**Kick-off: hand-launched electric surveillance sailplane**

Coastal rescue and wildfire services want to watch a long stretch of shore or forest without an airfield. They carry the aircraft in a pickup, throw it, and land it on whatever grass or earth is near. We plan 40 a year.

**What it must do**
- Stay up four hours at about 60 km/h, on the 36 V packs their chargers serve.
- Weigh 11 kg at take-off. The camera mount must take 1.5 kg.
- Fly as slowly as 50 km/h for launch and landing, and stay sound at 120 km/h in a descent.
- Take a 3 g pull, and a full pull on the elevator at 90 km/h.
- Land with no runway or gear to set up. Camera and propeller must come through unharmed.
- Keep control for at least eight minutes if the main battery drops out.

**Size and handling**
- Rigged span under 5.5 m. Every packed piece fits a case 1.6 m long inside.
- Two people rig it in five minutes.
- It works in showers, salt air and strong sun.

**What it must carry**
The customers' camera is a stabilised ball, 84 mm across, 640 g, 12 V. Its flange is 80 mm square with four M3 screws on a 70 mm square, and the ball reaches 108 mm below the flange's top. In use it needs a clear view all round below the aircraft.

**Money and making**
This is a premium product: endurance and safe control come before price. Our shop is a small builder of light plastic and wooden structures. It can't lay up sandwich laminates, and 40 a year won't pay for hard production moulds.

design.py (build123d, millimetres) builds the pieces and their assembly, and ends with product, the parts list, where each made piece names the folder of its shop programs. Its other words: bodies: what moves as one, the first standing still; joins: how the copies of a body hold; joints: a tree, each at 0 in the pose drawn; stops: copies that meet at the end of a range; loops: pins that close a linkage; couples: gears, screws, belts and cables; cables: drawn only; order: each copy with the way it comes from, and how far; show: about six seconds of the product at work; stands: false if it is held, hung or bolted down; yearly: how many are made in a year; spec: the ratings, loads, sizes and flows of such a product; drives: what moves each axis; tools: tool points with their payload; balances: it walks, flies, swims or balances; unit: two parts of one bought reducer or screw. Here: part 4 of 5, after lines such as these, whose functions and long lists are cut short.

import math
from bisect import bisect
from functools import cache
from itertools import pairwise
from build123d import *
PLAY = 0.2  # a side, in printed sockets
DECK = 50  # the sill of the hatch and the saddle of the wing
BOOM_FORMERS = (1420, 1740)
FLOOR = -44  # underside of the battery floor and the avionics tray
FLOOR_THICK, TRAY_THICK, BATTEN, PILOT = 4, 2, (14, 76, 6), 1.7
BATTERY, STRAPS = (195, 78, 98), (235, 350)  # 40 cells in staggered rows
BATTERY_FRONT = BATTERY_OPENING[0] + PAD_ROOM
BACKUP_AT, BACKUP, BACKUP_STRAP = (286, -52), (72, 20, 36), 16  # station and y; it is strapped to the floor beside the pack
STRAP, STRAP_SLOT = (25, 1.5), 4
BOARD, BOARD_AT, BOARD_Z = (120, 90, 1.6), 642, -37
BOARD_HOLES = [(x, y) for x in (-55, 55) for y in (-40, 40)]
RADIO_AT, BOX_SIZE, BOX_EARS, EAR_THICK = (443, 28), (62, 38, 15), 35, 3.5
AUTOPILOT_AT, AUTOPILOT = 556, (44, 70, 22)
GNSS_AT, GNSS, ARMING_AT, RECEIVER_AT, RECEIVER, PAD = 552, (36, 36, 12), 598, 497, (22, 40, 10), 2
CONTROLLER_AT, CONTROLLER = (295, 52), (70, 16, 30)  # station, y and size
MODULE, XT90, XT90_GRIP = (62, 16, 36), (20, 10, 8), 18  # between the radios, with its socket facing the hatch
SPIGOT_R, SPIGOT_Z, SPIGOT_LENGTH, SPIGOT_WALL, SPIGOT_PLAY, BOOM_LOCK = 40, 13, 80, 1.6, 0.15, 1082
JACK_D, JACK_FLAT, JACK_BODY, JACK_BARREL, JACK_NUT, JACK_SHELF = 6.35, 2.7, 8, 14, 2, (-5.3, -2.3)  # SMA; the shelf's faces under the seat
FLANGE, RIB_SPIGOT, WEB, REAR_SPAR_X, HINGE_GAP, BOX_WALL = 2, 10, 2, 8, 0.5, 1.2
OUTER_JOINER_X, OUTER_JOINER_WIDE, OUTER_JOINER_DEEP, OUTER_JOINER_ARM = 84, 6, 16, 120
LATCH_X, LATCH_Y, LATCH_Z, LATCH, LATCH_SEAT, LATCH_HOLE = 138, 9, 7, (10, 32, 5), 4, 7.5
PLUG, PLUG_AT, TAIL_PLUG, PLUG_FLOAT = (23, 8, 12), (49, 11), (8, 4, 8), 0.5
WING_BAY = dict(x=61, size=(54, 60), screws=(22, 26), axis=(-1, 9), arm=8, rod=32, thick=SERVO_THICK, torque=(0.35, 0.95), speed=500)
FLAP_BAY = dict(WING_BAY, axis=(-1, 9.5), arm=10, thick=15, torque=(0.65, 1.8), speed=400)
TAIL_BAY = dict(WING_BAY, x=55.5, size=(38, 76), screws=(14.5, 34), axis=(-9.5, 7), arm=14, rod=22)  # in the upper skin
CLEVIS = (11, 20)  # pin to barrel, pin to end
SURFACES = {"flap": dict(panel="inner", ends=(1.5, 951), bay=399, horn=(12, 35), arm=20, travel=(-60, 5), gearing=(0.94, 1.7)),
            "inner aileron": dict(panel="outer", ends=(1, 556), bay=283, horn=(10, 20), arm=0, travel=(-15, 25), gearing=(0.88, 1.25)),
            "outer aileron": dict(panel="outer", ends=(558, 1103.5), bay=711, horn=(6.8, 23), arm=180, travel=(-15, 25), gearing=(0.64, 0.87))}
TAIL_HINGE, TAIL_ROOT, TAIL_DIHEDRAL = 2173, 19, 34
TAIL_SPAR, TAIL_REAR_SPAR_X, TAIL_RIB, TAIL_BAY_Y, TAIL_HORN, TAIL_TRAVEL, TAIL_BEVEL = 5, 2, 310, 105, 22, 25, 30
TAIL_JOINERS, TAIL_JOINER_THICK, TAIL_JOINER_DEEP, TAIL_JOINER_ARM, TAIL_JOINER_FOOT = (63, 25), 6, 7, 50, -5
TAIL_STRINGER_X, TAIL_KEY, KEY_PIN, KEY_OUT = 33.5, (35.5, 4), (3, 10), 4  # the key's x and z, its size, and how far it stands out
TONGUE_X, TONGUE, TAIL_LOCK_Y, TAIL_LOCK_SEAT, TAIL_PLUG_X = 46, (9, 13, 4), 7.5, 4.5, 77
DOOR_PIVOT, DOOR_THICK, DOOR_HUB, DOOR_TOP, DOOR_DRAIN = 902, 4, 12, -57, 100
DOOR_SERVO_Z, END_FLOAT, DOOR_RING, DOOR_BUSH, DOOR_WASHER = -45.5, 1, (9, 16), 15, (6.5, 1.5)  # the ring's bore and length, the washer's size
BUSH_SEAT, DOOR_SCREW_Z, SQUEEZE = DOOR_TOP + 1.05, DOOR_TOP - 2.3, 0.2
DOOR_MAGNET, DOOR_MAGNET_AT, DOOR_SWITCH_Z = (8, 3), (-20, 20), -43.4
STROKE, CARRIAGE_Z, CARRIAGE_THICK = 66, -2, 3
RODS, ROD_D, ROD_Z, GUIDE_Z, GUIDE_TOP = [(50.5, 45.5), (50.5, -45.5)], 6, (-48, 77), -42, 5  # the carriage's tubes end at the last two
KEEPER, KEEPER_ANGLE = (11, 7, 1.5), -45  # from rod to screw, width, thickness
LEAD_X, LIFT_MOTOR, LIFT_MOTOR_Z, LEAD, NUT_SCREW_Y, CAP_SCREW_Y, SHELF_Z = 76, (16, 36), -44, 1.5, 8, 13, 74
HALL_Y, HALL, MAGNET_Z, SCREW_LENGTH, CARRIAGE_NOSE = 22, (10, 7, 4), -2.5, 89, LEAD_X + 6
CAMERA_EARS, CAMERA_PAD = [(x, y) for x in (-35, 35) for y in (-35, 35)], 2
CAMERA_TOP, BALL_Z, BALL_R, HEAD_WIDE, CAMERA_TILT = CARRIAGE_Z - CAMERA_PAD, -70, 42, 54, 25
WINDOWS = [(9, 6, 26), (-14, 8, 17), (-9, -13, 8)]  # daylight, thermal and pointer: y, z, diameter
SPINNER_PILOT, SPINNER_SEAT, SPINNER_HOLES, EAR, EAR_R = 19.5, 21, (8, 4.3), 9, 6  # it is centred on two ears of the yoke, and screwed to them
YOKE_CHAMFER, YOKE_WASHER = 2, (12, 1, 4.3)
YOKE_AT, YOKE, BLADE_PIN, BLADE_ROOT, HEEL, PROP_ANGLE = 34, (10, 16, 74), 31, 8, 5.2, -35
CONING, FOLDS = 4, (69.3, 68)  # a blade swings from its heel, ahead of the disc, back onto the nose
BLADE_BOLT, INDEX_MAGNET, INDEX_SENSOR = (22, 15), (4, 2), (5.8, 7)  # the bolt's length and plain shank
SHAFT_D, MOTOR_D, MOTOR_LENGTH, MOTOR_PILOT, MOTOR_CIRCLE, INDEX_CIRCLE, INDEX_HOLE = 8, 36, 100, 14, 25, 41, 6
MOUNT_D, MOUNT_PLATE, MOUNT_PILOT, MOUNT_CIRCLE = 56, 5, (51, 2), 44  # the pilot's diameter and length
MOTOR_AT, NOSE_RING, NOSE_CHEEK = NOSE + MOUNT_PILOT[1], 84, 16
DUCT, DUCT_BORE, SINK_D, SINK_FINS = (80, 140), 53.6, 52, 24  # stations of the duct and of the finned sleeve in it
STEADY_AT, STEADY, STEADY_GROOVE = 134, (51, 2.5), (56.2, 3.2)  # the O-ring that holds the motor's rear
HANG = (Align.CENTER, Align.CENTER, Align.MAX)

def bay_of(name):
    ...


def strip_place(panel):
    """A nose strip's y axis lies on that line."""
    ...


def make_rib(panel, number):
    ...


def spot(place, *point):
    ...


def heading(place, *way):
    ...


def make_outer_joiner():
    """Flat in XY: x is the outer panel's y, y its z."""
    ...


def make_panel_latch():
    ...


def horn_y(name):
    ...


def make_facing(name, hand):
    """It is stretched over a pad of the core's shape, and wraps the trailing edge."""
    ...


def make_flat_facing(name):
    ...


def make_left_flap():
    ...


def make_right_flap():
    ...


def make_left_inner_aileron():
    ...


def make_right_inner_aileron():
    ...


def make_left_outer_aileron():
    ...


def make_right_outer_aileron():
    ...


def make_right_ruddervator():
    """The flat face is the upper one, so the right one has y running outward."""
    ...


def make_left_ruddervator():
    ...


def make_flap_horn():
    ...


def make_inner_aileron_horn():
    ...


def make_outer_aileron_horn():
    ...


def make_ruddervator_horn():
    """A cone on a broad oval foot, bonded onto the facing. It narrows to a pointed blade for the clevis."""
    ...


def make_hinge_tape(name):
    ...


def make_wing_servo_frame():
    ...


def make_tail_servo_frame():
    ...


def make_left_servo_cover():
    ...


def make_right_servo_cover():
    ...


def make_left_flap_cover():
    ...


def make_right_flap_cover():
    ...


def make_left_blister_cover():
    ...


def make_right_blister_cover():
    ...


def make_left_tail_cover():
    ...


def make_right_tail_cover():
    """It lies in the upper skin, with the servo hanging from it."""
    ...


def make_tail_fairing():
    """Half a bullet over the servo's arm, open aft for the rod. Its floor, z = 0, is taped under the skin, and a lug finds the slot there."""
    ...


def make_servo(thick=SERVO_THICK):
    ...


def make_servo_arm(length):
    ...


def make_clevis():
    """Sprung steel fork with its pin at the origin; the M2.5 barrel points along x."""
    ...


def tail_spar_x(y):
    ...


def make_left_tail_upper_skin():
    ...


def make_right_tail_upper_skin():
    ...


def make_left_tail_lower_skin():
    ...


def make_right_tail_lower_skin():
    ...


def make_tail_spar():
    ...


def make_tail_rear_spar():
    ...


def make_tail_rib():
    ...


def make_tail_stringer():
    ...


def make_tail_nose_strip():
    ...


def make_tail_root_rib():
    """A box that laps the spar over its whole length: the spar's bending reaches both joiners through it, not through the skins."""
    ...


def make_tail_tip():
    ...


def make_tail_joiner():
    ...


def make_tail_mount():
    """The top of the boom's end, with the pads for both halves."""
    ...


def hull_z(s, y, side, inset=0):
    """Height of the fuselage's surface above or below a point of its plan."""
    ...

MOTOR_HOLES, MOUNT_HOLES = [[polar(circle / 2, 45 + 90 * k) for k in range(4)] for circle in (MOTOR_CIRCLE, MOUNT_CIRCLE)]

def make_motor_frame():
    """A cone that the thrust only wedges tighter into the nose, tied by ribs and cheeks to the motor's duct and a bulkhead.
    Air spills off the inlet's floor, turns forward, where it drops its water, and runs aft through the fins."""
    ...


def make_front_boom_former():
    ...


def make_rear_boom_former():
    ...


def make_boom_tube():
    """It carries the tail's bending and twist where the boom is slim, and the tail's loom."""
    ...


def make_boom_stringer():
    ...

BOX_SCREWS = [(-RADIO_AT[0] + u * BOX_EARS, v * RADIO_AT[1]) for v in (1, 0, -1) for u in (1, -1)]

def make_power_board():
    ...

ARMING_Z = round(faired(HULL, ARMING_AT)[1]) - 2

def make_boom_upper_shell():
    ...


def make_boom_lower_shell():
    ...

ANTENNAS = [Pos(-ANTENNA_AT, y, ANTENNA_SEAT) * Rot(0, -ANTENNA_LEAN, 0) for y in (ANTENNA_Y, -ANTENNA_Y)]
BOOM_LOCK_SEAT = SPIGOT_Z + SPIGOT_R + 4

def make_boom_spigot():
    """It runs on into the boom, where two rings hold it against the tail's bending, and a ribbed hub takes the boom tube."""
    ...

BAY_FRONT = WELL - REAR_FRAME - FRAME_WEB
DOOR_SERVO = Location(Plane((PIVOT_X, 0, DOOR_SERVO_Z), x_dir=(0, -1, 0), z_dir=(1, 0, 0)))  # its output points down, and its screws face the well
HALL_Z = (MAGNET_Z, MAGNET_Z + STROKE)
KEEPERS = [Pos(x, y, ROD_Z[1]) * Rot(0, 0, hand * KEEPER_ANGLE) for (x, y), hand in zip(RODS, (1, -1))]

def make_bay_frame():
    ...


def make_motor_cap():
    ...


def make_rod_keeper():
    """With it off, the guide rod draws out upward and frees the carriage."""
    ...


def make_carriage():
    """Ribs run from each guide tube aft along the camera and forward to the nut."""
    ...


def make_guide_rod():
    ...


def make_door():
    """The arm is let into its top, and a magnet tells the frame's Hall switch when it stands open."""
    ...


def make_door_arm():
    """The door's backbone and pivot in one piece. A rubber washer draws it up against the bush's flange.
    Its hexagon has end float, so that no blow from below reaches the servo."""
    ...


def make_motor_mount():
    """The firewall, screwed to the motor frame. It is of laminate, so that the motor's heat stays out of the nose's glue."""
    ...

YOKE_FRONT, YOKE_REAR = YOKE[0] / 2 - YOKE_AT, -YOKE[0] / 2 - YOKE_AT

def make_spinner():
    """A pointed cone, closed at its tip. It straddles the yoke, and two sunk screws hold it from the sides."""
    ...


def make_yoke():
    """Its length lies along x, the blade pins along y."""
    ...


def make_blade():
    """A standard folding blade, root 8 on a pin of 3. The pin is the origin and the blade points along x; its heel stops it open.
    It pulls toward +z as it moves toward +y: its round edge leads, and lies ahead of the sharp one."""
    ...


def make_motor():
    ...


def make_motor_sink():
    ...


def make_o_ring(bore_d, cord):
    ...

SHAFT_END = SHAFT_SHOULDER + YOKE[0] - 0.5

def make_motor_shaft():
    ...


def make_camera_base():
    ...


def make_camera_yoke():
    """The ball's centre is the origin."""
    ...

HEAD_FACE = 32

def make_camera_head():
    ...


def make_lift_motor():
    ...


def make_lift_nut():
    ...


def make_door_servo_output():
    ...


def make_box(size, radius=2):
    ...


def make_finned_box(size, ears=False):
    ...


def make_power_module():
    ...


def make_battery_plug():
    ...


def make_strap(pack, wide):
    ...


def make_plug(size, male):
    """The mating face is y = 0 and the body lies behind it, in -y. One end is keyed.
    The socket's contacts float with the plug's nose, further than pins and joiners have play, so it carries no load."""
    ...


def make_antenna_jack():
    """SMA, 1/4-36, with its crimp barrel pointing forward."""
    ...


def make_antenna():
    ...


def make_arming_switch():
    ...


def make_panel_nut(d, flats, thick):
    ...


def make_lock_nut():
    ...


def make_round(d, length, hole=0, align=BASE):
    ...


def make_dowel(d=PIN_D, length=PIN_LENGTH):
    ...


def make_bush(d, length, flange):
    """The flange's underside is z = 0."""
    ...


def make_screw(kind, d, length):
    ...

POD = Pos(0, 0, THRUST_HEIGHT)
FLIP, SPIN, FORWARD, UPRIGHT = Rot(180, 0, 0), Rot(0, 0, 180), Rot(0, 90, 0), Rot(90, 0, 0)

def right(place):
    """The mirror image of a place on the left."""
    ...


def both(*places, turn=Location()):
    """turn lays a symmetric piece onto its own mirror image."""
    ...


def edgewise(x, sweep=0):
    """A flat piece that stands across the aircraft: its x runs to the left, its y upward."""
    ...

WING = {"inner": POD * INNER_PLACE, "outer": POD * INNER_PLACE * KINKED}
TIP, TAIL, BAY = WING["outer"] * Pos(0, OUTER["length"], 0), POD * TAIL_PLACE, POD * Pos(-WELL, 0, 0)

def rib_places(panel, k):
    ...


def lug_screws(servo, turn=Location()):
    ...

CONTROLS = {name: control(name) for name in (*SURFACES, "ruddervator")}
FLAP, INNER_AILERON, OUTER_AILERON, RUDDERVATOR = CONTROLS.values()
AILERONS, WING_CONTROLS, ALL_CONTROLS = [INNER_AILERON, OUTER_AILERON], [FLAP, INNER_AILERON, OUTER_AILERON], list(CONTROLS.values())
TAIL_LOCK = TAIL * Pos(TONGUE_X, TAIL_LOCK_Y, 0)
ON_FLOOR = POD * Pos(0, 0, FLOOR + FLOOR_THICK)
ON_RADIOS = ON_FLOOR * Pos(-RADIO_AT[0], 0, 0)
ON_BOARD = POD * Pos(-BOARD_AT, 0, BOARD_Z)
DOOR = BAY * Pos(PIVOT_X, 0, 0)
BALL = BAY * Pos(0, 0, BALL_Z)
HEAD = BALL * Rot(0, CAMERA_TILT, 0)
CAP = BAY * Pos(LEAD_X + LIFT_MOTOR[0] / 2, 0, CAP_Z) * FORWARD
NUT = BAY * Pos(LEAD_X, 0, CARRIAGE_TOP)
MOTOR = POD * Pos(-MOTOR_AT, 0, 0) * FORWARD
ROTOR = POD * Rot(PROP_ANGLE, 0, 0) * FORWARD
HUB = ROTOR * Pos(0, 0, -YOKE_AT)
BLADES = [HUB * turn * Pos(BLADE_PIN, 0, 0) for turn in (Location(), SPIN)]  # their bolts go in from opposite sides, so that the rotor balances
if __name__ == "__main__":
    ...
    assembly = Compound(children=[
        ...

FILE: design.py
        *[p * make_rib("outer", 3) for p in rib_places("outer", 3)],  # Outer rib D
        *[p * make_rib("outer", 4) for p in rib_places("outer", 4)],  # Outer rib E
        *[p * make_outer_joiner() for p in both(WING["outer"] * edgewise(OUTER_JOINER_X), turn=FLIP)],  # Outer joiner
        *[p * make_panel_latch() for p in both(WING["outer"] * Pos(LATCH_X, 0, LATCH_Z + LATCH[2] / 2))],  # Panel latch
        *[p * make_screw("ISO7380", 3, 8) for p in both(*(WING["outer"] * Pos(LATCH_X, y, LATCH_SEAT) * FLIP for y in (-LATCH_Y, LATCH_Y)))],  # Latch screw

        FLAP["core"] * make_left_flap(),  # Left flap-1
        INNER_AILERON["core"] * make_left_inner_aileron(),  # Left inner aileron-1
        OUTER_AILERON["core"] * make_left_outer_aileron(),  # Left outer aileron-1
        RUDDERVATOR["core"] * make_left_ruddervator(),  # Left ruddervator-1
        right(FLAP["core"]) * make_right_flap(),  # Right flap-1
        right(INNER_AILERON["core"]) * make_right_inner_aileron(),  # Right inner aileron-1
        right(OUTER_AILERON["core"]) * make_right_outer_aileron(),  # Right outer aileron-1
        right(RUDDERVATOR["core"]) * make_right_ruddervator(),  # Right ruddervator-1
        FLAP["surface"] * make_facing("flap", "Left"),  # Left flap facing-1
        right(FLAP["surface"]) * make_facing("flap", "Right"),  # Right flap facing-1
        *[p * make_flat_facing("flap") for p in both(FLAP["flat"], turn=FLIP)],  # Flap flat facing
        INNER_AILERON["surface"] * make_facing("inner aileron", "Left"),  # Left inner aileron facing-1
        right(INNER_AILERON["surface"]) * make_facing("inner aileron", "Right"),  # Right inner aileron facing-1
        *[p * make_flat_facing("inner aileron") for p in both(INNER_AILERON["flat"], turn=FLIP)],  # Inner aileron flat facing
        OUTER_AILERON["surface"] * make_facing("outer aileron", "Left"),  # Left outer aileron facing-1
        right(OUTER_AILERON["surface"]) * make_facing("outer aileron", "Right"),  # Right outer aileron facing-1
        *[p * make_flat_facing("outer aileron") for p in both(OUTER_AILERON["flat"], turn=FLIP)],  # Outer aileron flat facing
        RUDDERVATOR["surface"] * make_facing("ruddervator", "Left"),  # Left ruddervator facing-1
        right(RUDDERVATOR["surface"]) * make_facing("ruddervator", "Right"),  # Right ruddervator facing-1
        *[p * make_flat_facing("ruddervator") for p in both(RUDDERVATOR["flat"], turn=FLIP)],  # Ruddervator flat facing
        *[p * make_flap_horn() for p in both(FLAP["horn"])],  # Flap horn
        *[p * make_inner_aileron_horn() for p in both(INNER_AILERON["horn"])],  # Inner aileron horn
        *[p * make_outer_aileron_horn() for p in both(OUTER_AILERON["horn"])],  # Outer aileron horn
        *[p * make_ruddervator_horn() for p in both(RUDDERVATOR["horn"])],  # Ruddervator horn
        *[p * make_hinge_tape("flap") for p in both(FLAP["tape"], turn=FLIP)],  # Flap hinge
        *[p * make_hinge_tape("inner aileron") for p in both(INNER_AILERON["tape"], turn=FLIP)],  # Inner aileron hinge
        *[p * make_hinge_tape("outer aileron") for p in both(OUTER_AILERON["tape"], turn=FLIP)],  # Outer aileron hinge
        *[p * make_hinge_tape("ruddervator") for p in both(RUDDERVATOR["tape"], turn=FLIP)],  # Ruddervator hinge
        *[p * make_wing_servo_frame() for p in both(*(c["cover"] for c in WING_CONTROLS))],  # Wing servo frame
        *[p * make_tail_servo_frame() for p in both(RUDDERVATOR["cover"])],  # Tail servo frame
        FLAP["cover"] * make_left_flap_cover(),  # Left flap cover-1
        right(FLAP["cover"]) * make_right_flap_cover(),  # Right flap cover-1
        INNER_AILERON["cover"] * make_left_servo_cover(),  # Left servo cover-1
        right(INNER_AILERON["cover"]) * make_right_servo_cover(),  # Right servo cover-1
        OUTER_AILERON["cover"] * make_left_blister_cover(),  # Left blister cover-1
        right(OUTER_AILERON["cover"]) * make_right_blister_cover(),  # Right blister cover-1
        RUDDERVATOR["cover"] * make_left_tail_cover(),  # Left tail cover-1
        right(RUDDERVATOR["cover"]) * make_right_tail_cover(),  # Right tail cover-1
        *[p * make_tail_fairing() for p in both(RUDDERVATOR["fairing"])],  # Tail fairing
        *[p * make_screw("WOOD", 2, 6) for p in both(*(s for c in ALL_CONTROLS for s in c["cover_screws"]))],  # Cover screw
        *[p * make_servo(FLAP_BAY["thick"]) for p in both(FLAP["servo"], turn=FLIP)],  # Flap servo
        *[p * make_servo_arm(FLAP_BAY["arm"]) for p in both(FLAP["arm"], turn=SPIN)],  # Flap servo arm
        *[p * make_servo() for p in both(*(c["servo"] for c in AILERONS), turn=FLIP)],  # Wing servo
        *[p * make_servo_arm(WING_BAY["arm"]) for p in both(*(c["arm"] for c in AILERONS), turn=SPIN)],  # Wing servo arm
        *[p * make_servo() for p in both(RUDDERVATOR["servo"], turn=FLIP)],  # Tail servo
        *[p * make_servo_arm(TAIL_BAY["arm"]) for p in both(RUDDERVATOR["arm"], turn=SPIN)],  # Tail servo arm
        *[p * make_screw("TAPPING", 2.2, 6.5) for p in both(*(s for c in ALL_CONTROLS for s in c["lug_screws"]))],  # Servo screw
        *[p * make_clevis() for p in both(*(end for c in ALL_CONTROLS for end in c["clevises"]))],  # Clevis
        *[p * make_round(2.5, WING_BAY["rod"], 0, HANG) for p in both(*(c["rod"] for c in WING_CONTROLS))],  # Wing push rod
        *[p * make_round(2.5, TAIL_BAY["rod"], 0, HANG) for p in both(RUDDERVATOR["rod"])],  # Tail push rod

        POD * make_boom_lower_shell(),  # Boom lower shell-1
        POD * make_boom_upper_shell(),  # Boom upper shell-1
        POD * make_boom_spigot(),  # Boom spigot-1
        POD * make_boom_tube(),  # Boom tube-1
        POD * edgewise(-BOOM_FORMERS[0]) * make_front_boom_former(),  # Front boom former-1
        POD * edgewise(-BOOM_FORMERS[1]) * make_rear_boom_former(),  # Rear boom former-1
        *[p * make_boom_stringer() for p in both(POD, turn=FLIP)],  # Boom stringer
        POD * Pos(-BOOM_LOCK, 0, SPIGOT_Z + SPIGOT_R - PLAY) * make_round(5, 6, 4, HANG),  # Boom insert-1
        POD * Pos(-BOOM_LOCK, 0, BOOM_LOCK_SEAT) * make_screw("ISO7380", 4, 12),  # Boom lock-1
        POD * make_tail_mount(),  # Tail mount-1
        *[POD * edgewise(x - TAIL_HINGE) * make_tail_joiner() for x in TAIL_JOINERS],  # Tail joiner
        *[POD * Pos(x - TAIL_HINGE, 0, hull_z(TAIL_HINGE - x - 1, 0, -1)) * FLIP * make_screw("ISO7380", 3, 20) for x in TAIL_JOINERS],  # Tail joiner screw
        TAIL * make_left_tail_lower_skin(),  # Left tail lower skin-1
        TAIL * make_left_tail_upper_skin(),  # Left tail upper skin-1
        right(TAIL) * make_right_tail_lower_skin(),  # Right tail lower skin-1
        right(TAIL) * make_right_tail_upper_skin(),  # Right tail upper skin-1
        *[p * make_tail_spar() for p in both(TAIL * edgewise(tail_spar_x(0), tail_spar_x(1) - tail_spar_x(0)), turn=FLIP)],  # Tail spar
        *[p * make_tail_rear_spar() for p in both(TAIL * edgewise(TAIL_REAR_SPAR_X + WEB / 2), turn=FLIP)],  # Tail rear spar
        *[p * make_tail_stringer() for p in both(TAIL * edgewise(TAIL_STRINGER_X), turn=FLIP)],  # Tail stringer
        *[p * make_tail_nose_strip() for p in both(TAIL * strip_place("tail"), turn=FLIP)],  # Tail nose strip
        *[p * make_tail_rib() for p in both(TAIL * Pos(0, TAIL_RIB, 0) * UPRIGHT, turn=FLIP)],  # Tail rib
        *[p * make_tail_root_rib() for p in both(TAIL, turn=FLIP)],  # Tail root rib
        *[p * make_dowel(*KEY_PIN) for p in both(TAIL * Pos(TAIL_KEY[0], KEY_PIN[1] - KEY_OUT, TAIL_KEY[1]) * UPRIGHT)],  # Key pin
        *[p * make_tail_tip() for p in both(TAIL, turn=FLIP)],  # Tail tip
        *[p * make_round(4, 4, 3, HANG) for p in both(TAIL_LOCK * Pos(0, 0, TONGUE[2] / 2))],  # Tail insert
        *[p * make_screw("ISO7380", 3, 6) for p in both(TAIL_LOCK * Pos(0, 0, -TAIL_LOCK_SEAT) * FLIP)],  # Tail lock
        *[p * make_plug(TAIL_PLUG, False) for p in both(TAIL * Pos(TAIL_PLUG_X, 0, 0), turn=FLIP)],  # Tail socket
        *[p * FLIP * make_plug(TAIL_PLUG, True) for p in both(TAIL * Pos(TAIL_PLUG_X, 0, 0), turn=FLIP)],  # Tail plug

        BAY * make_bay_frame(),  # Bay frame-1
        *[BAY * Pos(x, y, ROD_Z[0]) * make_guide_rod() for x, y in RODS],  # Guide rod
        *[BAY * p * make_rod_keeper() for p in KEEPERS],  # Rod keeper
        *[BAY * p * Pos(KEEPER[0], 0, KEEPER[2]) * make_screw("TAPPING", 2.2, 6.5) for p in KEEPERS],  # Keeper screw
        BAY * make_carriage(),  # Carriage-1
        *[BAY * Pos(x, y, z) * turn * make_bush(ROD_D, 6, 12) for z, turn in ((GUIDE_TOP, SPIN), (GUIDE_Z + 1, FLIP)) for x, y in RODS],  # Guide bush
        BAY * Pos(CARRIAGE_NOSE - 2, HALL_Y, MAGNET_Z) * FORWARD * make_round(4, 2),  # Magnet-1
        *[BAY * Pos(BAY_FRONT - 2.5, HALL_Y, z) * Rot(0, -90, 0) * make_box(HALL, 1) for z in HALL_Z],  # End switch
        BAY * Pos(LEAD_X, 0, LIFT_MOTOR_Z) * make_lift_motor(),  # Lift motor-1
        BAY * Pos(LEAD_X, 0, LIFT_MOTOR_Z + LIFT_MOTOR[1] - 8) * make_round(5, SCREW_LENGTH),  # Lead screw-1
        NUT * make_lift_nut(),  # Lift nut-1
        *[NUT * Pos(0, y, 2) * make_screw("TAPPING", 2.2, 6.5) for y in (NUT_SCREW_Y, -NUT_SCREW_Y)],  # Nut screw
        CAP * make_motor_cap(),  # Motor cap-1
        *[CAP * Pos(0, y, 2.5) * make_screw("TAPPING", 2.9, 9.5) for y in (CAP_SCREW_Y, -CAP_SCREW_Y)],  # Cap screw
        BAY * make_camera_base(),  # Camera base-1
        BALL * make_camera_yoke(),  # Camera yoke-1
        HEAD * make_camera_head(),  # Camera head-1
        HEAD * Pos(HEAD_FACE - 3, *WINDOWS[0][:2]) * FORWARD * make_round(WINDOWS[0][2], 2),  # Daylight window-1
        HEAD * Pos(HEAD_FACE - 3, *WINDOWS[1][:2]) * FORWARD * make_round(WINDOWS[1][2], 2),  # Thermal window-1
        HEAD * Pos(HEAD_FACE - 3, *WINDOWS[2][:2]) * FORWARD * make_round(WINDOWS[2][2], 2),  # Pointer window-1
        *[BAY * Pos(x, y, CAMERA_TOP) * FLIP * make_round(4, 6, 3, HANG) for x, y in CAMERA_EARS],  # Camera insert
        *[BAY * Pos(x, y, CAMERA_TOP - 2.5) * FLIP * make_screw("ISO7380", 3, 8) for x, y in CAMERA_EARS],  # Camera screw
        DOOR * make_door(),  # Door-1
        DOOR * make_door_arm(),  # Door arm-1
        DOOR * Pos(*DOOR_MAGNET_AT, DOOR_TOP - DOOR_MAGNET[1]) * make_round(*DOOR_MAGNET),  # Door magnet-1
        DOOR * Pos(*DOOR_MAGNET_AT, DOOR_SWITCH_Z) * FLIP * make_box(HALL, 1),  # End switch-3

        DOOR * Pos(0, 0, DOOR_TOP) * make_round(DOOR_HUB, DOOR_RING[1], DOOR_RING[0]),  # Door ring-1
        DOOR * Pos(0, 0, BUSH_SEAT) * FLIP * make_bush(DOOR_HUB, DOOR_BUSH, 20),  # Door bush-1
        DOOR * Pos(0, 0, DOOR_SCREW_Z) * make_round(*DOOR_WASHER, 2.6),  # Door washer-1
        DOOR * Pos(0, 0, DOOR_SCREW_Z) * FLIP * make_screw("ISO7380", 2.5, 20),  # Door screw-1
        BAY * DOOR_SERVO * make_servo(),  # Door servo-1
        BAY * DOOR_SERVO * make_door_servo_output(),  # Door servo output-1
        *[p * make_screw("TAPPING", 2.2, 6.5) for p in lug_screws(BAY * DOOR_SERVO)],  # Door servo screw

        POD * make_motor_frame(),  # Motor frame-1
        *[MOTOR * Pos(x, y, 0) * make_round(4, 6, 3, HANG) for x, y in MOUNT_HOLES],  # Mount insert
        MOTOR * make_motor_mount(),  # Motor mount-1
        *[MOTOR * Pos(x, y, MOUNT_PLATE) * make_screw("ISO7380", 3, 10) for x, y in MOUNT_HOLES],  # Mount screw
        POD * Pos(-DUCT[0], 0, 0) * FORWARD * make_motor_sink(),  # Motor sink-1
        POD * Pos(-STEADY_AT, 0, 0) * FORWARD * make_o_ring(*STEADY),  # Motor steady-1
        MOTOR * make_motor(),  # Motor-1
        *[MOTOR * Pos(x, y, MOUNT_PLATE) * make_screw("ISO7380", 3, 10) for x, y in MOTOR_HOLES],  # Motor screw
        MOTOR * Pos(0, INDEX_CIRCLE / 2, MOUNT_PILOT[1]) * make_round(*INDEX_SENSOR),  # Index sensor-1
        ROTOR * Pos(0, 0, -MOTOR_AT) * make_motor_shaft(),  # Motor shaft-1
        HUB * make_yoke(),  # Yoke-1
        *[HUB * Pos(x, 0, -YOKE[0] / 2) * make_round(*INDEX_MAGNET) for x in (INDEX_CIRCLE / 2, -INDEX_CIRCLE / 2)],  # Index magnet
        HUB * Pos(0, YOKE[1] / 2 - 0.5, 0) * Rot(-90, 0, 0) * make_round(4, 4, 0, HANG),  # Set screw-1
        *[p * make_blade() for p in BLADES],  # Blade
        *[p * Pos(0, YOKE[1] / 2, 0) * Rot(-90, 0, 0) * make_screw("ISO7380", 3, BLADE_BOLT[0]) for p in BLADES],  # Blade pin
        *[p * Pos(0, -YOKE[1] / 2, 0) * UPRIGHT * make_lock_nut() for p in BLADES],  # Blade nut
        ROTOR * Pos(0, 0, YOKE_FRONT) * make_round(*YOKE_WASHER),  # Yoke washer-1
        ROTOR * Pos(0, 0, YOKE_FRONT + YOKE_WASHER[1]) * make_screw("ISO4762", 4, 12),  # Yoke screw-1
        ROTOR * make_spinner(),  # Spinner-1
        *[HUB * turn * UPRIGHT * Pos(0, 0, SPINNER_SEAT) * make_screw("ISO7380", 4, 10) for turn in (Location(), SPIN)],  # Spinner screw

        ON_FLOOR * Pos(-BATTERY_FRONT - BATTERY[0] / 2, 0, 0) * make_box(BATTERY, 6),  # Battery-1
        *[POD * Pos(-s, 0, FLOOR + (BATTERY[2] + FLOOR_THICK) / 2) * make_strap(BATTERY, STRAP[0]) for s in STRAPS],  # Battery strap
        ON_FLOOR * Pos(-BACKUP_AT[0], BACKUP_AT[1], 0) * make_box(BACKUP, 3),  # Backup battery-1
        POD * Pos(-BACKUP_AT[0], BACKUP_AT[1], FLOOR + (BACKUP[2] + FLOOR_THICK) / 2) * make_strap(BACKUP, BACKUP_STRAP),  # Backup strap-1
        ON_RADIOS * make_power_module(),  # Power module-1
        ON_RADIOS * Pos(0, 0, MODULE[2]) * make_battery_plug(),  # Battery plug-1
        ON_FLOOR * Pos(-CONTROLLER_AT[0], CONTROLLER_AT[1], 0) * make_finned_box(CONTROLLER),  # Motor controller-1
        ON_RADIOS * Pos(0, RADIO_AT[1], 0) * make_finned_box(BOX_SIZE, ears=True),  # Data radio-1
        ON_RADIOS * Pos(0, -RADIO_AT[1], 0) * make_finned_box(BOX_SIZE, ears=True),  # Video processor-1
        *[ON_FLOOR * Pos(x, y, EAR_THICK) * make_screw("TAPPING", 2.2, 13) for x, y in BOX_SCREWS],  # Radio screw
        ON_FLOOR * Pos(-RECEIVER_AT, 0, 0) * make_box(RECEIVER),  # Safety receiver-1
        POD * Pos(-AUTOPILOT_AT, 0, FLOOR + TRAY_THICK) * make_box((*AUTOPILOT[:2], PAD)),  # Autopilot pad-1
        POD * Pos(-AUTOPILOT_AT, 0, FLOOR + TRAY_THICK + PAD) * make_box(AUTOPILOT, 4),  # Autopilot-1
        ON_BOARD * make_power_board(),  # Power board-1
        *[ON_BOARD * Pos(x, y, 0) * make_round(4, 4, 3, HANG) for x, y in BOARD_HOLES],  # Board insert
        *[ON_BOARD * Pos(x, y, BOARD[2]) * make_screw("ISO7380", 3, 6) for x, y in BOARD_HOLES],  # Board screw
        POD * Pos(-GNSS_AT, 0, DECK + 3) * make_box(GNSS, 6),  # Satellite receiver-1
        POD * Pos(-ARMING_AT, 0, ARMING_Z) * make_arming_switch(),  # Arming switch-1
        POD * Pos(-ARMING_AT, 0, ARMING_Z - 3) * make_panel_nut(12, 14, 3),  # Switch nut-1
        *[POD * p * make_antenna_jack() for p in ANTENNAS],  # Antenna jack
        *[POD * p * Pos(0, 0, JACK_SHELF[1] + JACK_NUT) * make_panel_nut(JACK_D, 8, JACK_NUT) for p in ANTENNAS],  # Jack nut
        *[POD * p * make_antenna() for p in ANTENNAS],  # Antenna
    ])


# ---------------------------------------------------------------- product

HANDS = ("Left", "Right")
PALE, DARK, BLACK = "#d6dad8", "#343936", "#1c1d1e"
UP, DOWN, FORE, AFT, PORT, STARBOARD = [0, 0, 1], [0, 0, -1], [1, 0, 0], [-1, 0, 0], [0, 1, 0], [0, -1, 0]
RIBS = {"inner": [f"Inner rib {k}" for k in "ABC"], "outer": [f"Outer rib {k}" for k in "ABCDE"]}


def made(material, finish, *names):
    return {name: {"folder": name.lower().replace(" ", "_"), "material": material, "finish": finish} for name in names}


def bought(what, finish, grams, **more):
    return {"bought": what, "finish": finish, "grams": grams, **more}


def handed(*names):
    return [f"{hand} {name}" for name in names for hand in HANDS]


def thread(male, d, pitch, a, b):
    return {"male": male, "d": d, "pitch": pitch, "from": list(a), "to": list(b)}


def copies(name, count, first=1):
    return [f"{name}-{k}" for k in range(first, first + count)]


def on(hand, name, count=1):
    """The copies of a piece on one side, which has count of them."""
    return copies(name, count, 1 + count * HANDS.index(hand))


def xyz(hand, vector):
    x, y, z = vector
    return [round(v, 4) for v in (x, y if hand == "Left" else -y, z)]


def place_of(place, *point):
    return xyz("Left", spot(place, *point))


def bonds(how, one, *others):
    return [[one, other, how] for other in others]


def put(names, way, travel):
    return {"put": [names] if isinstance(names, str) else list(names), "from": way, "travel": travel}


def first(name):
    return {"put": [name]}


def group(name, *steps):
    return {"group": name, "steps": list(steps)}


SERVO = "thin wing servo 30 x 10 x 34, digital, steel gears, plug-in lead, 7.4 V 1.5 A, 0.95 N m"
FLAP_SERVO = "wing servo 30 x 15 x 34, digital, steel gears, plug-in lead, 7.4 V 2 A, 1.8 N m"
PROPULSION = "brushless motor, inrunner with planetary gearbox 6.7:1, 36 V 1500 W, 2.4 N m, with thermistor"
GIMBAL = "gyro-stabilised camera gimbal 84 mm, 12 V 10 W, daylight, thermal, pointer, brushless pan and tilt motors, slip ring, damped base"
ACTUATOR = "gear motor with lead screw Tr5 x 1.5 and nut, 12 V 0.6 A, 600 rpm"
PIECES = {
    **made("ASA", f"{PALE} plastic", "Pod lower shell", "Pod upper shell", "Hatch", "Boom lower shell", "Boom upper shell",
           *handed("inner upper skin", "outer upper skin", "tail upper skin", "tail lower skin")),
    **made("ASA", f"{DARK} plastic", *handed("inner lower skin", "outer lower skin")),
    # The cloth is E-glass, and cures hard in the epoxy that bonds it
    **made("fabric", "#c9d3c0 fabric", *handed("inner upper laminate", "inner lower laminate", "outer upper laminate", "outer lower laminate")),
    **made("ASA", "light grey plastic", *handed("inner nose strip", "outer nose strip"), "Tail nose strip"),
    **made("ash", "ash", "Tail spar"),
    **made("plywood", "plywood", "Inner spar web", "Outer spar web", "Inner rear spar", "Outer rear spar", "Tip rear spar", *RIBS["inner"], *RIBS["outer"],
           "Tail rear spar", "Tail rib", "Aft frame", "Battery cradle", "Battery floor", "Battery stop", "Radio batten", "Longeron", "Boom stringer",
           "Front boom former", "Rear boom former", "Deck rail", "Inner rear stringer", "Inner front stringer", "Outer rear stringer", "Outer front stringer",
           "Tail stringer", "Keelson"),
    **made("phenolic laminate", f"{PALE} paint", "Motor mount"),
    **made("foam", "black foam", "Saddle gasket"),
    **made("aluminium 7075-T6", "anodised aluminium", "Inner spar cap", "Outer spar cap", "Centre joiner", "Outer joiner", "Tail joiner",
           *handed("root collar"), "Door arm"),
    **made("aluminium 7075-T6", "aluminium", "Panel latch", "Yoke"),
    **made("aluminium 6061-T6", "anodised aluminium", "Boom tube"),
    **made("aluminium 6061-T6", "aluminium", "Spinner"),
    **made("aluminium 6061-T6", "dark grey anodised aluminium", "Guide rod"),
    **made("foam", f"{DARK} foam", *handed(*SURFACES)),
    **made("foam", f"{PALE} foam", *handed("ruddervator")),
    **made("fabric", f"{DARK} paint", *(f"{name.capitalize()} flat facing" for name in SURFACES)),
    **made("fabric", f"{PALE} paint", *handed(*(f"{name} facing" for name in CONTROLS)), "Ruddervator flat facing"),
    **{name: dict(row, flexible=True) for name, row in (made("fabric", f"{DARK} fabric", "Flap hinge", "Inner aileron hinge", "Outer aileron hinge")
                                                        | made("fabric", f"{PALE} fabric", "Ruddervator hinge")).items()},
    **made("PA12", "light grey plastic", "Nose frame", "Front wing frame", "Rear wing frame", "Avionics tray", "Boom socket", "Boom spigot",
           "Hatch front frame", "Hatch rear frame", "Tail servo frame", "Tail root rib", "Motor frame", "Hatch coaming"),
    **made("PA12", f"{PALE} paint", "Wing centre", "Tail mount", "Tail tip", "Door", "Tail fairing", "Ruddervator horn", *handed("tail cover")),
    **made("PA12", f"{DARK} paint", *handed("wing tip", "flap cover", "servo cover", "blister cover")),
    **made("PA12", "dark grey plastic", *handed("root rib", "end rib", "joint rib"), "Wing servo frame", "Flap horn", "Inner aileron horn", "Outer aileron horn"),
    **made("PA12", f"{BLACK} plastic", "Bay frame", "Carriage", "Motor cap", "Rod keeper"),
    **made("PETG", "clear", *handed("tip lens")),
    **made("FR4", "green", "Power board"),
    **{name: {"bought": size} for size, names in {
        "INSERT M3x4": ("Tail insert", "Board insert"), "INSERT M3x6": ("Camera insert", "Mount insert"),
        "INSERT M4x6": ("Hatch insert", "Boom insert"), "INSERT M5x8": ("Wing insert",),
        "ISO4762 M4x12": ("Hatch screw", "Yoke screw"), "ISO7380 M4x10": ("Spinner screw",), "ISO4762 M5x16": ("Wing bolt",), "ISO7380 M2.5x20": ("Door screw",),
        "ISO7380 M3x6": ("Tail lock", "Board screw"), "ISO7380 M3x8": ("Wing lock", "Latch screw", "Camera screw"), "ISO10511 M3": ("Blade nut",),
        "ISO7380 M3x10": ("Motor screw", "Mount screw"), "ISO7380 M3x20": ("Tail joiner screw",), "ISO7380 M4x12": ("Boom lock",), "ISO4026 M4x4": ("Set screw",),
        "TAPPING 2.2x6.5": ("Servo screw", "Door servo screw", "Keeper screw"), "TAPPING 2.2x13": ("Radio screw",), "TAPPING 2.9x9.5": ("Cap screw",),
        "WOOD 2x6": ("Cover screw",), "ROD M2.5x32": ("Wing push rod",), "ROD M2.5x22": ("Tail push rod",), "ISO2338 5x30": ("Locating pin",),
        "ISO2338 3x10": ("Key pin",), "MAGNET 4x2": ("Magnet", "Index magnet"), "MAGNET 8x3": ("Door magnet",), "LED 3": ("Position lamp",)}.items() for name in names},
    "Flap servo": bought(FLAP_SERVO, "red anodised aluminium", 42),
    "Flap servo arm": bought(FLAP_SERVO, "black plastic", 2),
    "Wing servo": bought(SERVO, "red anodised aluminium", 26),
    "Wing servo arm": bought(SERVO, "black plastic", 2),
    "Tail servo": bought(SERVO, "red anodised aluminium", 26),
    "Tail servo arm": bought(SERVO, "black plastic", 2),
    "Door servo": bought(SERVO + ", 180 degrees", "red anodised aluminium", 26),
    "Door servo output": bought(SERVO + ", 180 degrees", "steel", 2, threads=[thread(False, 2.5, 0.45, (0, 0, 0), (0, -8, 0))]),  # its spline is a hexagon
    "Clevis": bought("spring clevis M2.5, pin 2", "zinc steel", 1.2, material="spring steel", flexible=True,
                     threads=[thread(False, 2.5, 0.45, (CLEVIS[1], 0, 0), (CLEVIS[0], 0, 0))]),
    "Motor": bought(PROPULSION, "black anodised aluminium", 390, threads=[thread(False, 3, 0.5, (x, y, 0), (x, y, -7)) for x, y in MOTOR_HOLES]),
    "Motor shaft": bought(PROPULSION, "steel", 20, threads=[thread(False, 4, 0.7, (0, 0, SHAFT_END), (0, 0, SHAFT_END - 12))]),
    "Motor sink": bought("finned cooling sleeve for 36 mm motors, 52 x 60", "black anodised aluminium", 42, material="aluminium 6063-T6"),
    "Motor steady": bought("O-ring 51 x 2.5, silicone", "red rubber", 1, material="silicone"),
    "Blade": bought("carbon folding propeller blade 20 x 13, root 8, pin 3, for 7000 rpm", f"{BLACK} plastic", 22),
    "Blade pin": bought("propeller blade bolt M3 x 22, plain shank 15, button head, 12.9", "blackened steel", 1.5, material="alloy steel 42CrMo4",
                        threads=[thread(True, 3, 0.5, (0, 0, -BLADE_BOLT[1]), (0, 0, -BLADE_BOLT[0]))]),
    "Yoke washer": bought("wide washer ISO 7093 M4, 4.3 x 12 x 1", "stainless steel", 0.8, material="stainless steel 304"),
    "Index sensor": bought("Hall sensor 5 V in a plain barrel", "black plastic", 1),
    "Camera base": bought(GIMBAL, f"{BLACK} paint", 130),
    "Camera yoke": bought(GIMBAL, "#b4b9be paint", 170),
    "Camera head": bought(GIMBAL, f"{BLACK} paint", 334),
    "Daylight window": bought(GIMBAL, "#20304a paint", 3, material="glass"),
    "Thermal window": bought(GIMBAL, "#4a4f58 paint", 2.5, material="germanium"),
    "Pointer window": bought(GIMBAL, "#20304a paint", 0.5, material="glass"),
    "Lift motor": bought(ACTUATOR, "steel", 30),
    "Lead screw": bought(ACTUATOR, "stainless steel", 12, material="stainless steel 304"),
    "Lift nut": bought(ACTUATOR, "brass", 4, material="brass"),
    "Nut screw": {"bought": "TAPPING 2.2x6.5", "material": "stainless steel 316", "finish": "stainless steel"},  # it lies on brass in the open bay
    "Guide bush": bought("flanged plain bush 6 x 8 x 6, flange 12, plastic", "dark grey plastic", 0.28, material="filled pa6 with solid lubricant"),
    "Door bush": bought("flanged plain bush 12 x 14 x 15, flange 20, plastic", "dark grey plastic", 1.1, material="filled pa6 with solid lubricant"),
    "Door ring": bought("ground inner ring IR 9 x 12 x 16", "steel", 6, material="bearing steel 100Cr6"),
    "Door washer": bought("rubber washer 2.6 x 6.5 x 1.5", "black rubber", 0.05, material="rubber EPDM"),
    "End switch": bought("Hall switch module 5 V, 5 mT, open collector", "black plastic", 1),
    "Battery": bought("lithium-ion pack 10S4P 21700, 36 V 23 Ah, 72 A continuous, with protection that opens at 120 A and thermistor", "blue plastic", 3000),
    "Backup battery": bought("lithium-polymer pack 4S, 14.8 V 0.85 Ah, 15 A, with protection, thermistor, XT30 socket and balancing plug", "blue plastic", 100),
    "Backup strap": bought("hook-and-loop strap 16 x 200 with buckle", "black fabric", 4, material="fabric", flexible=True),
    "Battery pad": bought("self-adhesive firm EPDM foam strip 12 x 6, 66 long", "dark grey foam", 1, material="foam"),
    "Battery strap": bought("hook-and-loop strap 25 x 500 with buckle", "black fabric", 12, material="fabric", flexible=True),
    "Battery plug": bought("XT90-S anti-spark plug, 90 A", "yellow plastic", 15),
    "Power module": bought("power module 60 V with XT90 socket, current sensor, outlet fused 10 A, and motor outlet with fuse 80 A and solid-state switch",
                           "black plastic", 70),
    "Motor controller": bought("brushless speed controller 50 V 80 A with brake, propeller parking and motor temperature limit", "aluminium", 95),
    "Data radio": bought("encrypted data radio, 12 V 8 W", "aluminium", 60),
    "Video processor": bought("video processor, 12 V 4 W", "black anodised aluminium", 50),
    "Safety receiver": bought("backup control and flight termination receiver with change-over for eight servos, 7.4 V 0.4 W", "black plastic", 16),
    "Autopilot": bought("autopilot with two inertial units and two barometers, 5 V 2.5 W, with a second supply inlet", "orange plastic", 70),
    "Autopilot pad": bought("damping foam tape 2 mm", "dark grey foam", 1, material="foam"),
    "Satellite receiver": bought("satellite receiver with patch antenna and compass, 5 V 0.5 W", "black plastic", 25),
    "Arming switch": bought("sealed latching arming button M12, two poles 24 V, with 5 V lamp", "black plastic", 6, threads=[thread(True, 12, 0.75, (0, 0, 0), (0, 0, -12))]),
    "Switch nut": bought("panel nut M12 x 0.75", "nickel", 1.5, threads=[thread(False, 12, 0.75, (0, 0, 0), (0, 0, -3))]),
    "Pitot probe": bought("pitot-static probe 6 mm with airspeed sensor, 5 V 0.1 W", "aluminium", 9),
    "Antenna": bought("stub antenna 2.4 GHz, SMA", "#8f969b plastic", 12, threads=[thread(False, JACK_D, 0.706, (0, 0, 0), (0, 0, 8))]),
    "Antenna jack": bought("SMA right-angle bulkhead jack, 50 ohm, crimped to RG316", "gold", 4, threads=[thread(True, JACK_D, 0.706, (0, 0, JACK_SHELF[1]), (0, 0, 7))]),
    "Jack nut": bought("SMA panel nut 1/4-36", "gold", 0.4, threads=[thread(False, JACK_D, 0.706, (0, 0, 0), (0, 0, -JACK_NUT))]),
    "Loom socket": bought("keyed blind-mate wing connector, 9 poles, 5 A, socket that floats 0.5 each way", "green plastic", 3),
    "Loom plug": bought("keyed blind-mate wing connector, 9 poles, 5 A, plug", "green plastic", 3),
    "Tail socket": bought("keyed blind-mate servo connector, 3 poles, 3 A, socket that floats 0.5 each way", "black plastic", 0.5),
    "Tail plug": bought("keyed blind-mate servo connector, 3 poles, 3 A, plug", "black plastic", 0.5),
}


def gear(hand, name):
    """The copies that belong to one control surface."""
    k, wing = list(CONTROLS).index(name), name != "ruddervator"
    kind, count, n = ("Wing", 3, k) if wing else ("Tail", 1, 0)
    cover = f"{hand} {('flap', 'servo', 'blister', 'tail')[k]} cover-1"
    servo, many, m = [("Flap", 1, 0), ("Wing", 2, 0), ("Wing", 2, 1), ("Tail", 1, 0)][k]
    return dict(surface=f"{hand} {name}-1", facing=f"{hand} {name} facing-1", flat=on(hand, f"{name.capitalize()} flat facing")[0],
                horn=on(hand, f"{name.capitalize()} horn")[0], tape=on(hand, f"{name.capitalize()} hinge")[0], cover=cover,
                frame=on(hand, f"{kind} servo frame", count)[n], servo=on(hand, f"{servo} servo", many)[m], arm=on(hand, f"{servo} servo arm", many)[m],
                rod=on(hand, f"{kind} push rod", count)[n], clevises=on(hand, "Clevis", 8)[2 * k:2 * k + 2],
                lug_screws=on(hand, "Servo screw", 8)[2 * k:2 * k + 2], cover_screws=on(hand, "Cover screw", 16)[4 * k:4 * k + 4],
                skin=f"{hand} {SURFACES[name]['panel']} lower skin-1" if wing else f"{hand} tail upper skin-1")


def ways(hand, place):
    """Forward, aft, outward, inward, up and down of a panel."""
    return [xyz(hand, heading(place, *way)) for way in (FORE, AFT, PORT, STARBOARD, UP, DOWN)]


BODIES = {
    "airframe": [],
    "propeller": ["Motor shaft-1", "Yoke-1", "Set screw-1", *copies("Index magnet", 2), *copies("Blade pin", 2), *copies("Blade nut", 2), "Spinner-1",
                  "Yoke washer-1", "Yoke screw-1", *copies("Spinner screw", 2)],
    "first blade": ["Blade-1"],
    "second blade": ["Blade-2"],
    "lead screw": ["Lead screw-1"],
    "carriage": ["Carriage-1", *copies("Guide bush", 4), "Magnet-1", "Lift nut-1", *copies("Nut screw", 2), "Camera base-1",
                 *copies("Camera insert", 4), *copies("Camera screw", 4)],
    "camera yoke": ["Camera yoke-1"],
    "camera head": ["Camera head-1", "Daylight window-1", "Thermal window-1", "Pointer window-1"],
    "door": ["Door-1", "Door arm-1", "Door magnet-1", "Door ring-1", "Door washer-1", "Door screw-1", "Door servo output-1"],
}
JOINTS = [
    {"name": "propeller", "type": "hinge", "on": "airframe", "moves": "propeller", "at": place_of(HUB, 0, 0, 0), "axis": FORE},
    *[{"name": f"{name} blade fold", "type": "hinge", "on": "propeller", "moves": f"{name} blade", "at": place_of(place, 0, 0, 0),
       "axis": xyz("Left", heading(place, 0, 1, 0)), "range": [-CONING, fold], "holds_by": "load"}
      for name, place, fold in zip(("first", "second"), BLADES, FOLDS)],
    {"name": "camera lift", "type": "slide", "on": "airframe", "moves": "carriage", "at": place_of(BAY, *RODS[0], 0), "axis": UP, "range": [0, STROKE]},
    {"name": "lead screw", "type": "hinge", "on": "airframe", "moves": "lead screw", "at": place_of(NUT, 0, 0, 0), "axis": UP},
    {"name": "camera pan", "type": "hinge", "on": "carriage", "moves": "camera yoke", "at": place_of(BALL, 0, 0, 0), "axis": UP},
    {"name": "camera tilt", "type": "hinge", "on": "camera yoke", "moves": "camera head", "at": place_of(BALL, 0, 0, 0), "axis": PORT,
     "range": [-45 - CAMERA_TILT, 135 - CAMERA_TILT]},
    {"name": "door", "type": "hinge", "on": "airframe", "moves": "door", "at": place_of(DOOR, 0, 0, DOOR_TOP), "axis": UP, "range": [0, 180],
     "after": {"camera lift": STROKE}},
]
DRIVES = [
    {"joint": "propeller", "by": ["Motor-1", "Motor shaft-1"], "rated": 1.2, "peak": 2.4, "speed": 36000},
    {"joint": "camera lift", "by": ["Lift motor-1", "Lead screw-1"], "rated": 52, "peak": 105, "speed": 15},
    {"joint": "camera pan", "by": ["Camera base-1", "Camera yoke-1"], "rated": 0.08, "peak": 0.2, "speed": 120},
    {"joint": "camera tilt", "by": ["Camera yoke-1", "Camera head-1"], "rated": 0.06, "peak": 0.15, "speed": 120},
    {"joint": "door", "by": ["Door servo-1", "Door servo output-1"], "rated": WING_BAY["torque"][0], "peak": WING_BAY["torque"][1], "speed": 180},
]
LOOPS, JOINS = [], []
SWING_IN, SLIDE_IN = {"flap": (16, 22), "inner aileron": (18, 20), "outer aileron": (32, 17)}, 20  # x of the pivot and the swing; the slope on which the rod enters


def add_control(hand, name):
    """The servo's arm pushes the rod, and the rod the horn; the surface swings on its tape."""
    at, g, body, bay = CONTROLS[name], gear(hand, name), f"{hand.lower()} {name}", bay_of(name)
    axis = xyz(hand, heading(at["tape"], 0, 1 if hand == "Left" else -1, 0))
    BODIES.update({body: [g["surface"], g["facing"], g["flat"], g["horn"]], f"{body} arm": [g["arm"]], f"{body} rod": [g["rod"], *g["clevises"]]})
    JOINTS.extend([
        {"name": body, "type": "hinge", "on": "airframe", "moves": body, "at": xyz(hand, spot(at["tape"], 0, horn_y(name), 0)), "axis": axis,
         "range": list(at["travel"]), "flexes": g["tape"]},
        {"name": f"{body} servo", "type": "hinge", "on": "airframe", "moves": f"{body} arm", "at": xyz(hand, at["arm"].position), "axis": axis},
        {"name": f"{body} rod", "type": "hinge", "on": f"{body} arm", "moves": f"{body} rod", "at": xyz(hand, at["clevises"][0].position), "axis": axis}])
    LOOPS.append({"between": [f"{body} rod", body], "at": xyz(hand, at["clevises"][1].position), "axis": axis})
    DRIVES.append({"joint": body, "by": [g["servo"], g["arm"]], "rated": round(bay["torque"][0] * at["gearing"][0], 2),
                   "peak": round(bay["torque"][1] * at["gearing"][0], 2), "speed": round(bay["speed"] / at["gearing"][1])})
    JOINS.extend(bonds("glue", g["surface"], g["facing"], g["flat"]) + bonds("glue", g["tape"], g["skin"], g["flat"]))
    JOINS.extend(bonds("glue", g["horn"], g["facing"], *[g["surface"], g["flat"]] * (name != "ruddervator")))
    JOINS.extend(bonds("glue", g["rod"], g["clevises"][0]))  # thread-locker; the rear clevis is turned to trim the surface


def fit_control(hand, name, place):
    """In the wing the rod is clipped to the servo's arm on the bench, and leads the way in through the opening; the cover swings shut behind it.
    In the tail the servo goes in from above; the rod is clipped on from below, and the fairing bonded over it.
    The rear clevis is screwed on from behind, and sprung onto the horn with the surface folded back."""
    at, g, body, (fore, aft, out, _, up, down) = CONTROLS[name], gear(hand, name), f"{hand.lower()} {name}", ways(hand, place)
    inside, outside = ways(hand, at["cover"])[4:]
    along_rod = xyz(hand, heading(at["clevises"][0], 1, 0, 0))
    curved, level = ways(hand, at["surface"])[4:]
    rod = [put(g["clevises"][0], along_rod, 20), put(g["rod"], along_rod, 20)]
    if name == "ruddervator":
        way_in, layers = put(f"@{body} servo", outside, 35), [put(g["facing"], curved, 20), put(g["horn"], curved, 20)]
        before, after = [], [*rod, put(on(hand, "Tail fairing"), down, 25)]
    else:
        pivot, angle = SWING_IN[name]
        way_in = {"put": [f"@{body} servo"], "path": [xyz(hand, heading(place * Rot(0, SLIDE_IN, 0), 70, 0, 0)), xyz(hand, heading(place, 0, 0, -30))],
                  "turn": {"at": xyz(hand, spot(place, pivot, horn_y(name), 0)), "axis": xyz(hand, heading(place, 0, 1 if hand == "Left" else -1, 0)), "angle": angle}}
        layers, before, after = [put(g["horn"], fore, 30), put(g["facing"], curved, 20)], rod, []
    return [group(f"{body} servo", first(g["cover"]), put([g["servo"], g["arm"]], inside, 25), put(g["lug_screws"], inside, 15), *before),
            way_in, put(g["cover_screws"], outside, 15), *after, put(g["clevises"][1], along_rod, 40), put(g["tape"], up if name == "ruddervator" else down, 20),
            group(body, first(g["surface"]), *layers, put(g["flat"], level, 20)), put(f"@{body}", aft, 40)]


def wing_panel(hand, panel):
    """Each skin takes its laminate first. The panel is built up on the lower laminate with thickened epoxy, and closed by the upper one."""
    fore, aft, out, inward, up, down = ways(hand, WING[panel])
    skins, (lower, upper) = ([f"{hand} {panel} {side} {layer}-1" for side in ("lower", "upper")] for layer in ("skin", "laminate"))
    caps, web = on(hand, f"{panel.capitalize()} spar cap", 2), on(hand, f"{panel.capitalize()} spar web")[0]
    ribs, names = [on(hand, rib)[0] for rib in RIBS[panel]], [name for name in SURFACES if SURFACES[name]["panel"] == panel]
    frames, pins = [gear(hand, name)["frame"] for name in names], on(hand, "Locating pin", 3)
    stringers, strip = [on(hand, f"{panel.capitalize()} {which} stringer")[0] for which in ("rear", "front")], f"{hand} {panel} nose strip-1"
    plugs, socket, tip = on(hand, "Loom plug", 2), on(hand, "Loom socket", 2)[1], f"{hand} wing tip-1"
    if panel == "inner":
        ends, rear = [f"{hand} root rib-1", f"{hand} end rib-1"], on(hand, "Inner rear spar")
        joint = ways(hand, WING["outer"])[2]
        JOINS.extend(bonds("glue", ends[0], *pins[:2], plugs[0]) + bonds("glue", ends[1], pins[2], socket) + bonds("glue", f"{hand} root collar-1", ends[0], upper, *caps))
        fittings = [put([*pins[:2], plugs[0]], inward, 30), put([pins[2], socket], joint, 30)] + [put("Pitot probe-1", fore, 110)] * (hand == "Left")
    else:
        ends, rear = [f"{hand} joint rib-1"], on(hand, "Outer rear spar") + on(hand, "Tip rear spar")
        lamp, lens = on(hand, "Position lamp")[0], f"{hand} tip lens-1"
        JOINS.extend(bonds("glue", ends[0], plugs[1]) + bonds("glue", tip, *skins, lower, upper, lamp, lens))
        fittings = [put(plugs[1], inward, 30), group(f"{hand.lower()} tip", first(tip), put(lamp, fore, 20), put(lens, fore, 70)), put(f"@{hand.lower()} tip", out, 30)]
    between_skins, top = [*rear, *stringers, strip, *ribs, *ends], f"{hand.lower()} {panel} top"
    JOINS.extend(bonds("glue", skins[0], skins[1], lower, *ends) + bonds("glue", skins[1], upper, *ends))
    JOINS.extend(bonds("glue", lower, upper, caps[0], *between_skins, *frames) + bonds("glue", upper, caps[1], *between_skins) + bonds("glue", web, *caps))
    JOINS.extend(join for end in ends for join in bonds("glue", end, web, *caps))
    JOINS.extend(join for rib in ribs for join in bonds("glue", rib, web, *stringers))
    return group(f"{hand.lower()} {panel} panel", first(skins[0]), put(lower, up, 20),
                 put([caps[0], *rear, *frames, strip], up, 40), put([web, *stringers], up, 40), put([*ribs, *ends], up, 45),
                 *[put(f"{hand} root collar-1", inward, 20)] * (panel == "inner"), put(caps[1], up, 30),
                 group(top, first(skins[1]), put(upper, down, 40)), put(f"@{top}", up, 45), *fittings,
                 *(step for name in names for step in fit_control(hand, name, WING[panel])))


def tail_panel(hand):
    fore, aft, out, inward, up, down = ways(hand, TAIL)
    lower, upper, frame = f"{hand} tail lower skin-1", f"{hand} tail upper skin-1", gear(hand, "ruddervator")["frame"]
    spar, rear, stringer, strip, rib, root, tip, plug = (on(hand, f"Tail {name}")[0] for name in ("spar", "rear spar", "stringer", "nose strip", "rib", "root rib", "tip", "plug"))
    between_skins, key = [spar, rear, stringer, strip, rib, root, tip], on(hand, "Key pin")[0]
    JOINS.extend(bonds("glue", lower, upper, *between_skins) + bonds("glue", upper, *between_skins, frame))
    JOINS.extend(bonds("glue", lower, *on(hand, "Tail fairing")))  # on acrylic tape, so that it peels off when the servo is changed
    JOINS.extend(bonds("glue", root, spar, rear, plug, key) + bonds("glue", rib, spar, stringer))
    return group(f"{hand.lower()} tail", first(lower), put([spar, rear, stringer, strip], up, 25), put([rib, root, tip], up, 25),
                 group(f"{hand.lower()} tail top", first(upper), put(frame, down, 25)), put(f"@{hand.lower()} tail top", up, 25),
                 put([plug, key], inward, 20), *fit_control(hand, "ruddervator", TAIL))


def rig(hand):
    """In the field each panel slides onto its joiner and is locked from below."""
    side, (out, down) = hand.lower(), ways(hand, WING["inner"])[2::3]
    (beyond, under), (tail_out, tail_down) = ways(hand, WING["outer"])[2::3], ways(hand, TAIL)[2::3]
    return [tail_panel(hand), put(f"@{side} tail", tail_out, 70), put(on(hand, "Tail lock"), tail_down, 20),
            wing_panel(hand, "inner"), put(f"@{side} inner panel", out, 250), put(["Wing lock-1"] if hand == "Left" else copies("Wing lock", 2, 2), down, 25),
            put(on(hand, "Outer joiner"), out, 140), put(on(hand, "Panel latch"), beyond, 30),
            wing_panel(hand, "outer"), put(f"@{side} outer panel", beyond, 140), put(on(hand, "Latch screw", 2), under, 20)]


for hand in HANDS:
    for name in CONTROLS:
        add_control(hand, name)

POD_FRAMES = ["Nose frame-1", "Front wing frame-1", "Rear wing frame-1", "Aft frame-1"]
BOOM_FRAMES = ["Front boom former-1", "Rear boom former-1"]
JOINS += [
    *bonds("glue", "Pod lower shell-1", "Pod upper shell-1", *POD_FRAMES, *copies("Longeron", 2), "Battery cradle-1", "Boom socket-1", "Bay frame-1", "Motor frame-1",
           *copies("Keelson", 2)),
    *bonds("glue", "Pod upper shell-1", "Hatch coaming-1", "Saddle gasket-1"), *bonds("glue", "Motor frame-1", *copies("Longeron", 2)),
    *bonds("glue", "Motor-1", "Motor sink-1"),  # heat-conducting silicone
    *bonds("glue", "Pod upper shell-1", *POD_FRAMES, *copies("Longeron", 2), *copies("Deck rail", 2), "Boom socket-1", "Motor frame-1"),
    *bonds("glue", "Rear wing frame-1", *copies("Deck rail", 2)), *bonds("glue", "Motor mount-1", "Index sensor-1"), *bonds("glue", "Yoke-1", *copies("Index magnet", 2)),
    *bonds("glue", "Battery floor-1", *POD_FRAMES[:2], "Battery cradle-1", *copies("Battery stop", 2), *copies("Radio batten", 2), *copies("Keelson", 2)),
    *bonds("glue", "Battery cradle-1", *copies("Keelson", 2)), *bonds("glue", "Nose frame-1", "Battery stop-1", "Battery pad-3"),
    # These four units sit on hook-and-loop tape and pull off by hand
    *bonds("glue", "Battery floor-1", "Motor controller-1", "Safety receiver-1", "Backup battery-1"), *bonds("glue", "Wing centre-1", "Satellite receiver-1"),
    *bonds("glue", "Avionics tray-1", *POD_FRAMES[1:3], "Autopilot pad-1"), *bonds("glue", "Autopilot pad-1", "Autopilot-1"),
    *[[f"Battery pad-{k}", f"Battery stop-{k}", "glue"] for k in (1, 2)],
    # Every insert is knurled and melted in, not pressed
    *bonds("press", "Avionics tray-1", *copies("Board insert", 4)), *bonds("press", "Nose frame-1", "Hatch insert-1"),
    *bonds("press", "Front wing frame-1", "Hatch insert-2", *copies("Wing insert", 2)), *bonds("press", "Rear wing frame-1", *copies("Wing insert", 2, 3)),
    *bonds("press", "Motor frame-1", *copies("Mount insert", 4)),
    *bonds("glue", "Hatch-1", "Hatch front frame-1", "Hatch rear frame-1"),
    *bonds("glue", "Wing centre-1", "Loom socket-1", "Loom socket-3"),  # plugs and pins are bonded with their mates on
    *bonds("glue", "Boom socket-1", "Loom socket-5"),
    *bonds("glue", "Boom lower shell-1", "Boom upper shell-1", "Boom spigot-1", *BOOM_FRAMES, *copies("Boom stringer", 2), "Tail mount-1"),
    *bonds("glue", "Boom upper shell-1", "Boom spigot-1", *BOOM_FRAMES, *copies("Boom stringer", 2), "Tail mount-1"),
    *bonds("glue", "Boom tube-1", "Boom spigot-1", *BOOM_FRAMES, "Tail mount-1"),
    *bonds("glue", "Boom spigot-1", "Loom plug-5"), *bonds("press", "Boom spigot-1", "Boom insert-1"),
    *bonds("glue", "Tail mount-1", *copies("Tail socket", 2)), *bonds("press", "Tail mount-1", *copies("Tail insert", 2)),
    *bonds("glue", "Bay frame-1", "Rear wing frame-1", *copies("End switch", 3), "Door bush-1"),
    *bonds("glue", "Door-1", "Door arm-1", "Door magnet-1"),
    *bonds("glue", "Door arm-1", "Door ring-1", "Door washer-1"),  # the washer stays in its seat when the screw is out
    *bonds("press", "Carriage-1", *copies("Camera insert", 4)), *bonds("glue", "Carriage-1", *copies("Guide bush", 4), "Magnet-1"),
    *bonds("glue", "Left inner upper skin-1", "Pitot probe-1"), *bonds("glue", "Inner spar web-1", "Pitot probe-1"),  # soft silicone, so that it can be drawn out
    *bonds("tie", "Battery-1", *copies("Battery strap", 2)), *bonds("tie", "Backup battery-1", "Backup strap-1"),
    *bonds("press", "Power module-1", "Battery plug-1"),  # it holds by its sprung contacts
    # Thread-locker on what turns or shakes. The screws that are undone in the field have a nylon patch instead
    *bonds("glue", "Motor-1", *copies("Motor screw", 4)), *bonds("glue", "Yoke-1", "Set screw-1", *copies("Spinner screw", 2)),
    *bonds("glue", "Motor shaft-1", "Yoke screw-1"), *bonds("glue", "Door servo output-1", "Door screw-1"),
    *[[f"{screw}-{k}", f"{nut}-{k}", "glue"] for screw, nut, count in (("Tail joiner screw", "Tail joiner", 2), ("Camera screw", "Camera insert", 4),
                                                                       ("Board screw", "Board insert", 4), ("Mount screw", "Mount insert", 4),
                                                                       ("Jack nut", "Antenna jack", 2)) for k in range(1, count + 1)],
]
ANTENNA_WAY = xyz("Left", heading(ANTENNAS[0], 0, 0, 1))
ORDER = [
    first("Pod lower shell-1"),
    group("frames", first("Battery floor-1"), put(copies("Battery stop", 2), UP, 20), put("Nose frame-1", FORE, 30),
          put("Front wing frame-1", AFT, 40), put("Avionics tray-1", AFT, 30),
          put("Rear wing frame-1", AFT, 30), put(["Battery cradle-1", *copies("Radio batten", 2)], DOWN, 20),
          {"put": [*copies("Battery strap", 2), "Backup strap-1"], "in_place": "threaded"}, put(copies("Keelson", 2), DOWN, 25),
          group("motor frame", first("Motor frame-1"), put(copies("Mount insert", 4), FORE, 15), put("Motor steady-1", AFT, 15)),
          put("Longeron-1", PORT, 30), put("Aft frame-1", STARBOARD, 30), put("@motor frame", STARBOARD, 30), put("Longeron-2", STARBOARD, 30),
          put([*copies("Hatch insert", 2), *copies("Wing insert", 4), *copies("Board insert", 4)], UP, 15)),
    put("@frames", UP, 150),

    group("camera bay", first("Bay frame-1"), put(copies("End switch", 2), AFT, 15), put("End switch-3", DOWN, 15),
          put(["Door servo-1", "Door servo output-1"], FORE, 45), put(copies("Door servo screw", 2), FORE, 35), put("Door bush-1", DOWN, 25),
          group("carriage", first("Carriage-1"), put(copies("Guide bush", 2), UP, 15), put("Magnet-1", FORE, 10),
                put([*copies("Guide bush", 2, 3), *copies("Camera insert", 4)], DOWN, 15)),
          {"put": ["@carriage"], "path": [[0, 0, 45], [-150, 0, 0]]}, put(copies("Guide rod", 2), UP, 135),
          put(copies("Rod keeper", 2), UP, 10), put(copies("Keeper screw", 2), UP, 15),
          put(["Lift motor-1", "Lead screw-1", "Lift nut-1"], FORE, 40), put(copies("Nut screw", 2), UP, 15), put("Motor cap-1", FORE, 20),
          put(copies("Cap screw", 2), FORE, 20)),
    put("@camera bay", UP, 160), put(copies("Deck rail", 2), UP, 50),
    group("boom socket", first("Boom socket-1"), put("Loom socket-5", AFT, 100),
          {"put": copies("Antenna jack", 2), "path": [xyz("Left", heading(ANTENNAS[0], 15, 0, 0)), [0, 0, 40]]}, put(copies("Jack nut", 2), ANTENNA_WAY, 20)),
    put("@boom socket", UP, 130), put("Pod upper shell-1", UP, 130), put(["Hatch coaming-1", "Saddle gasket-1"], UP, 50),
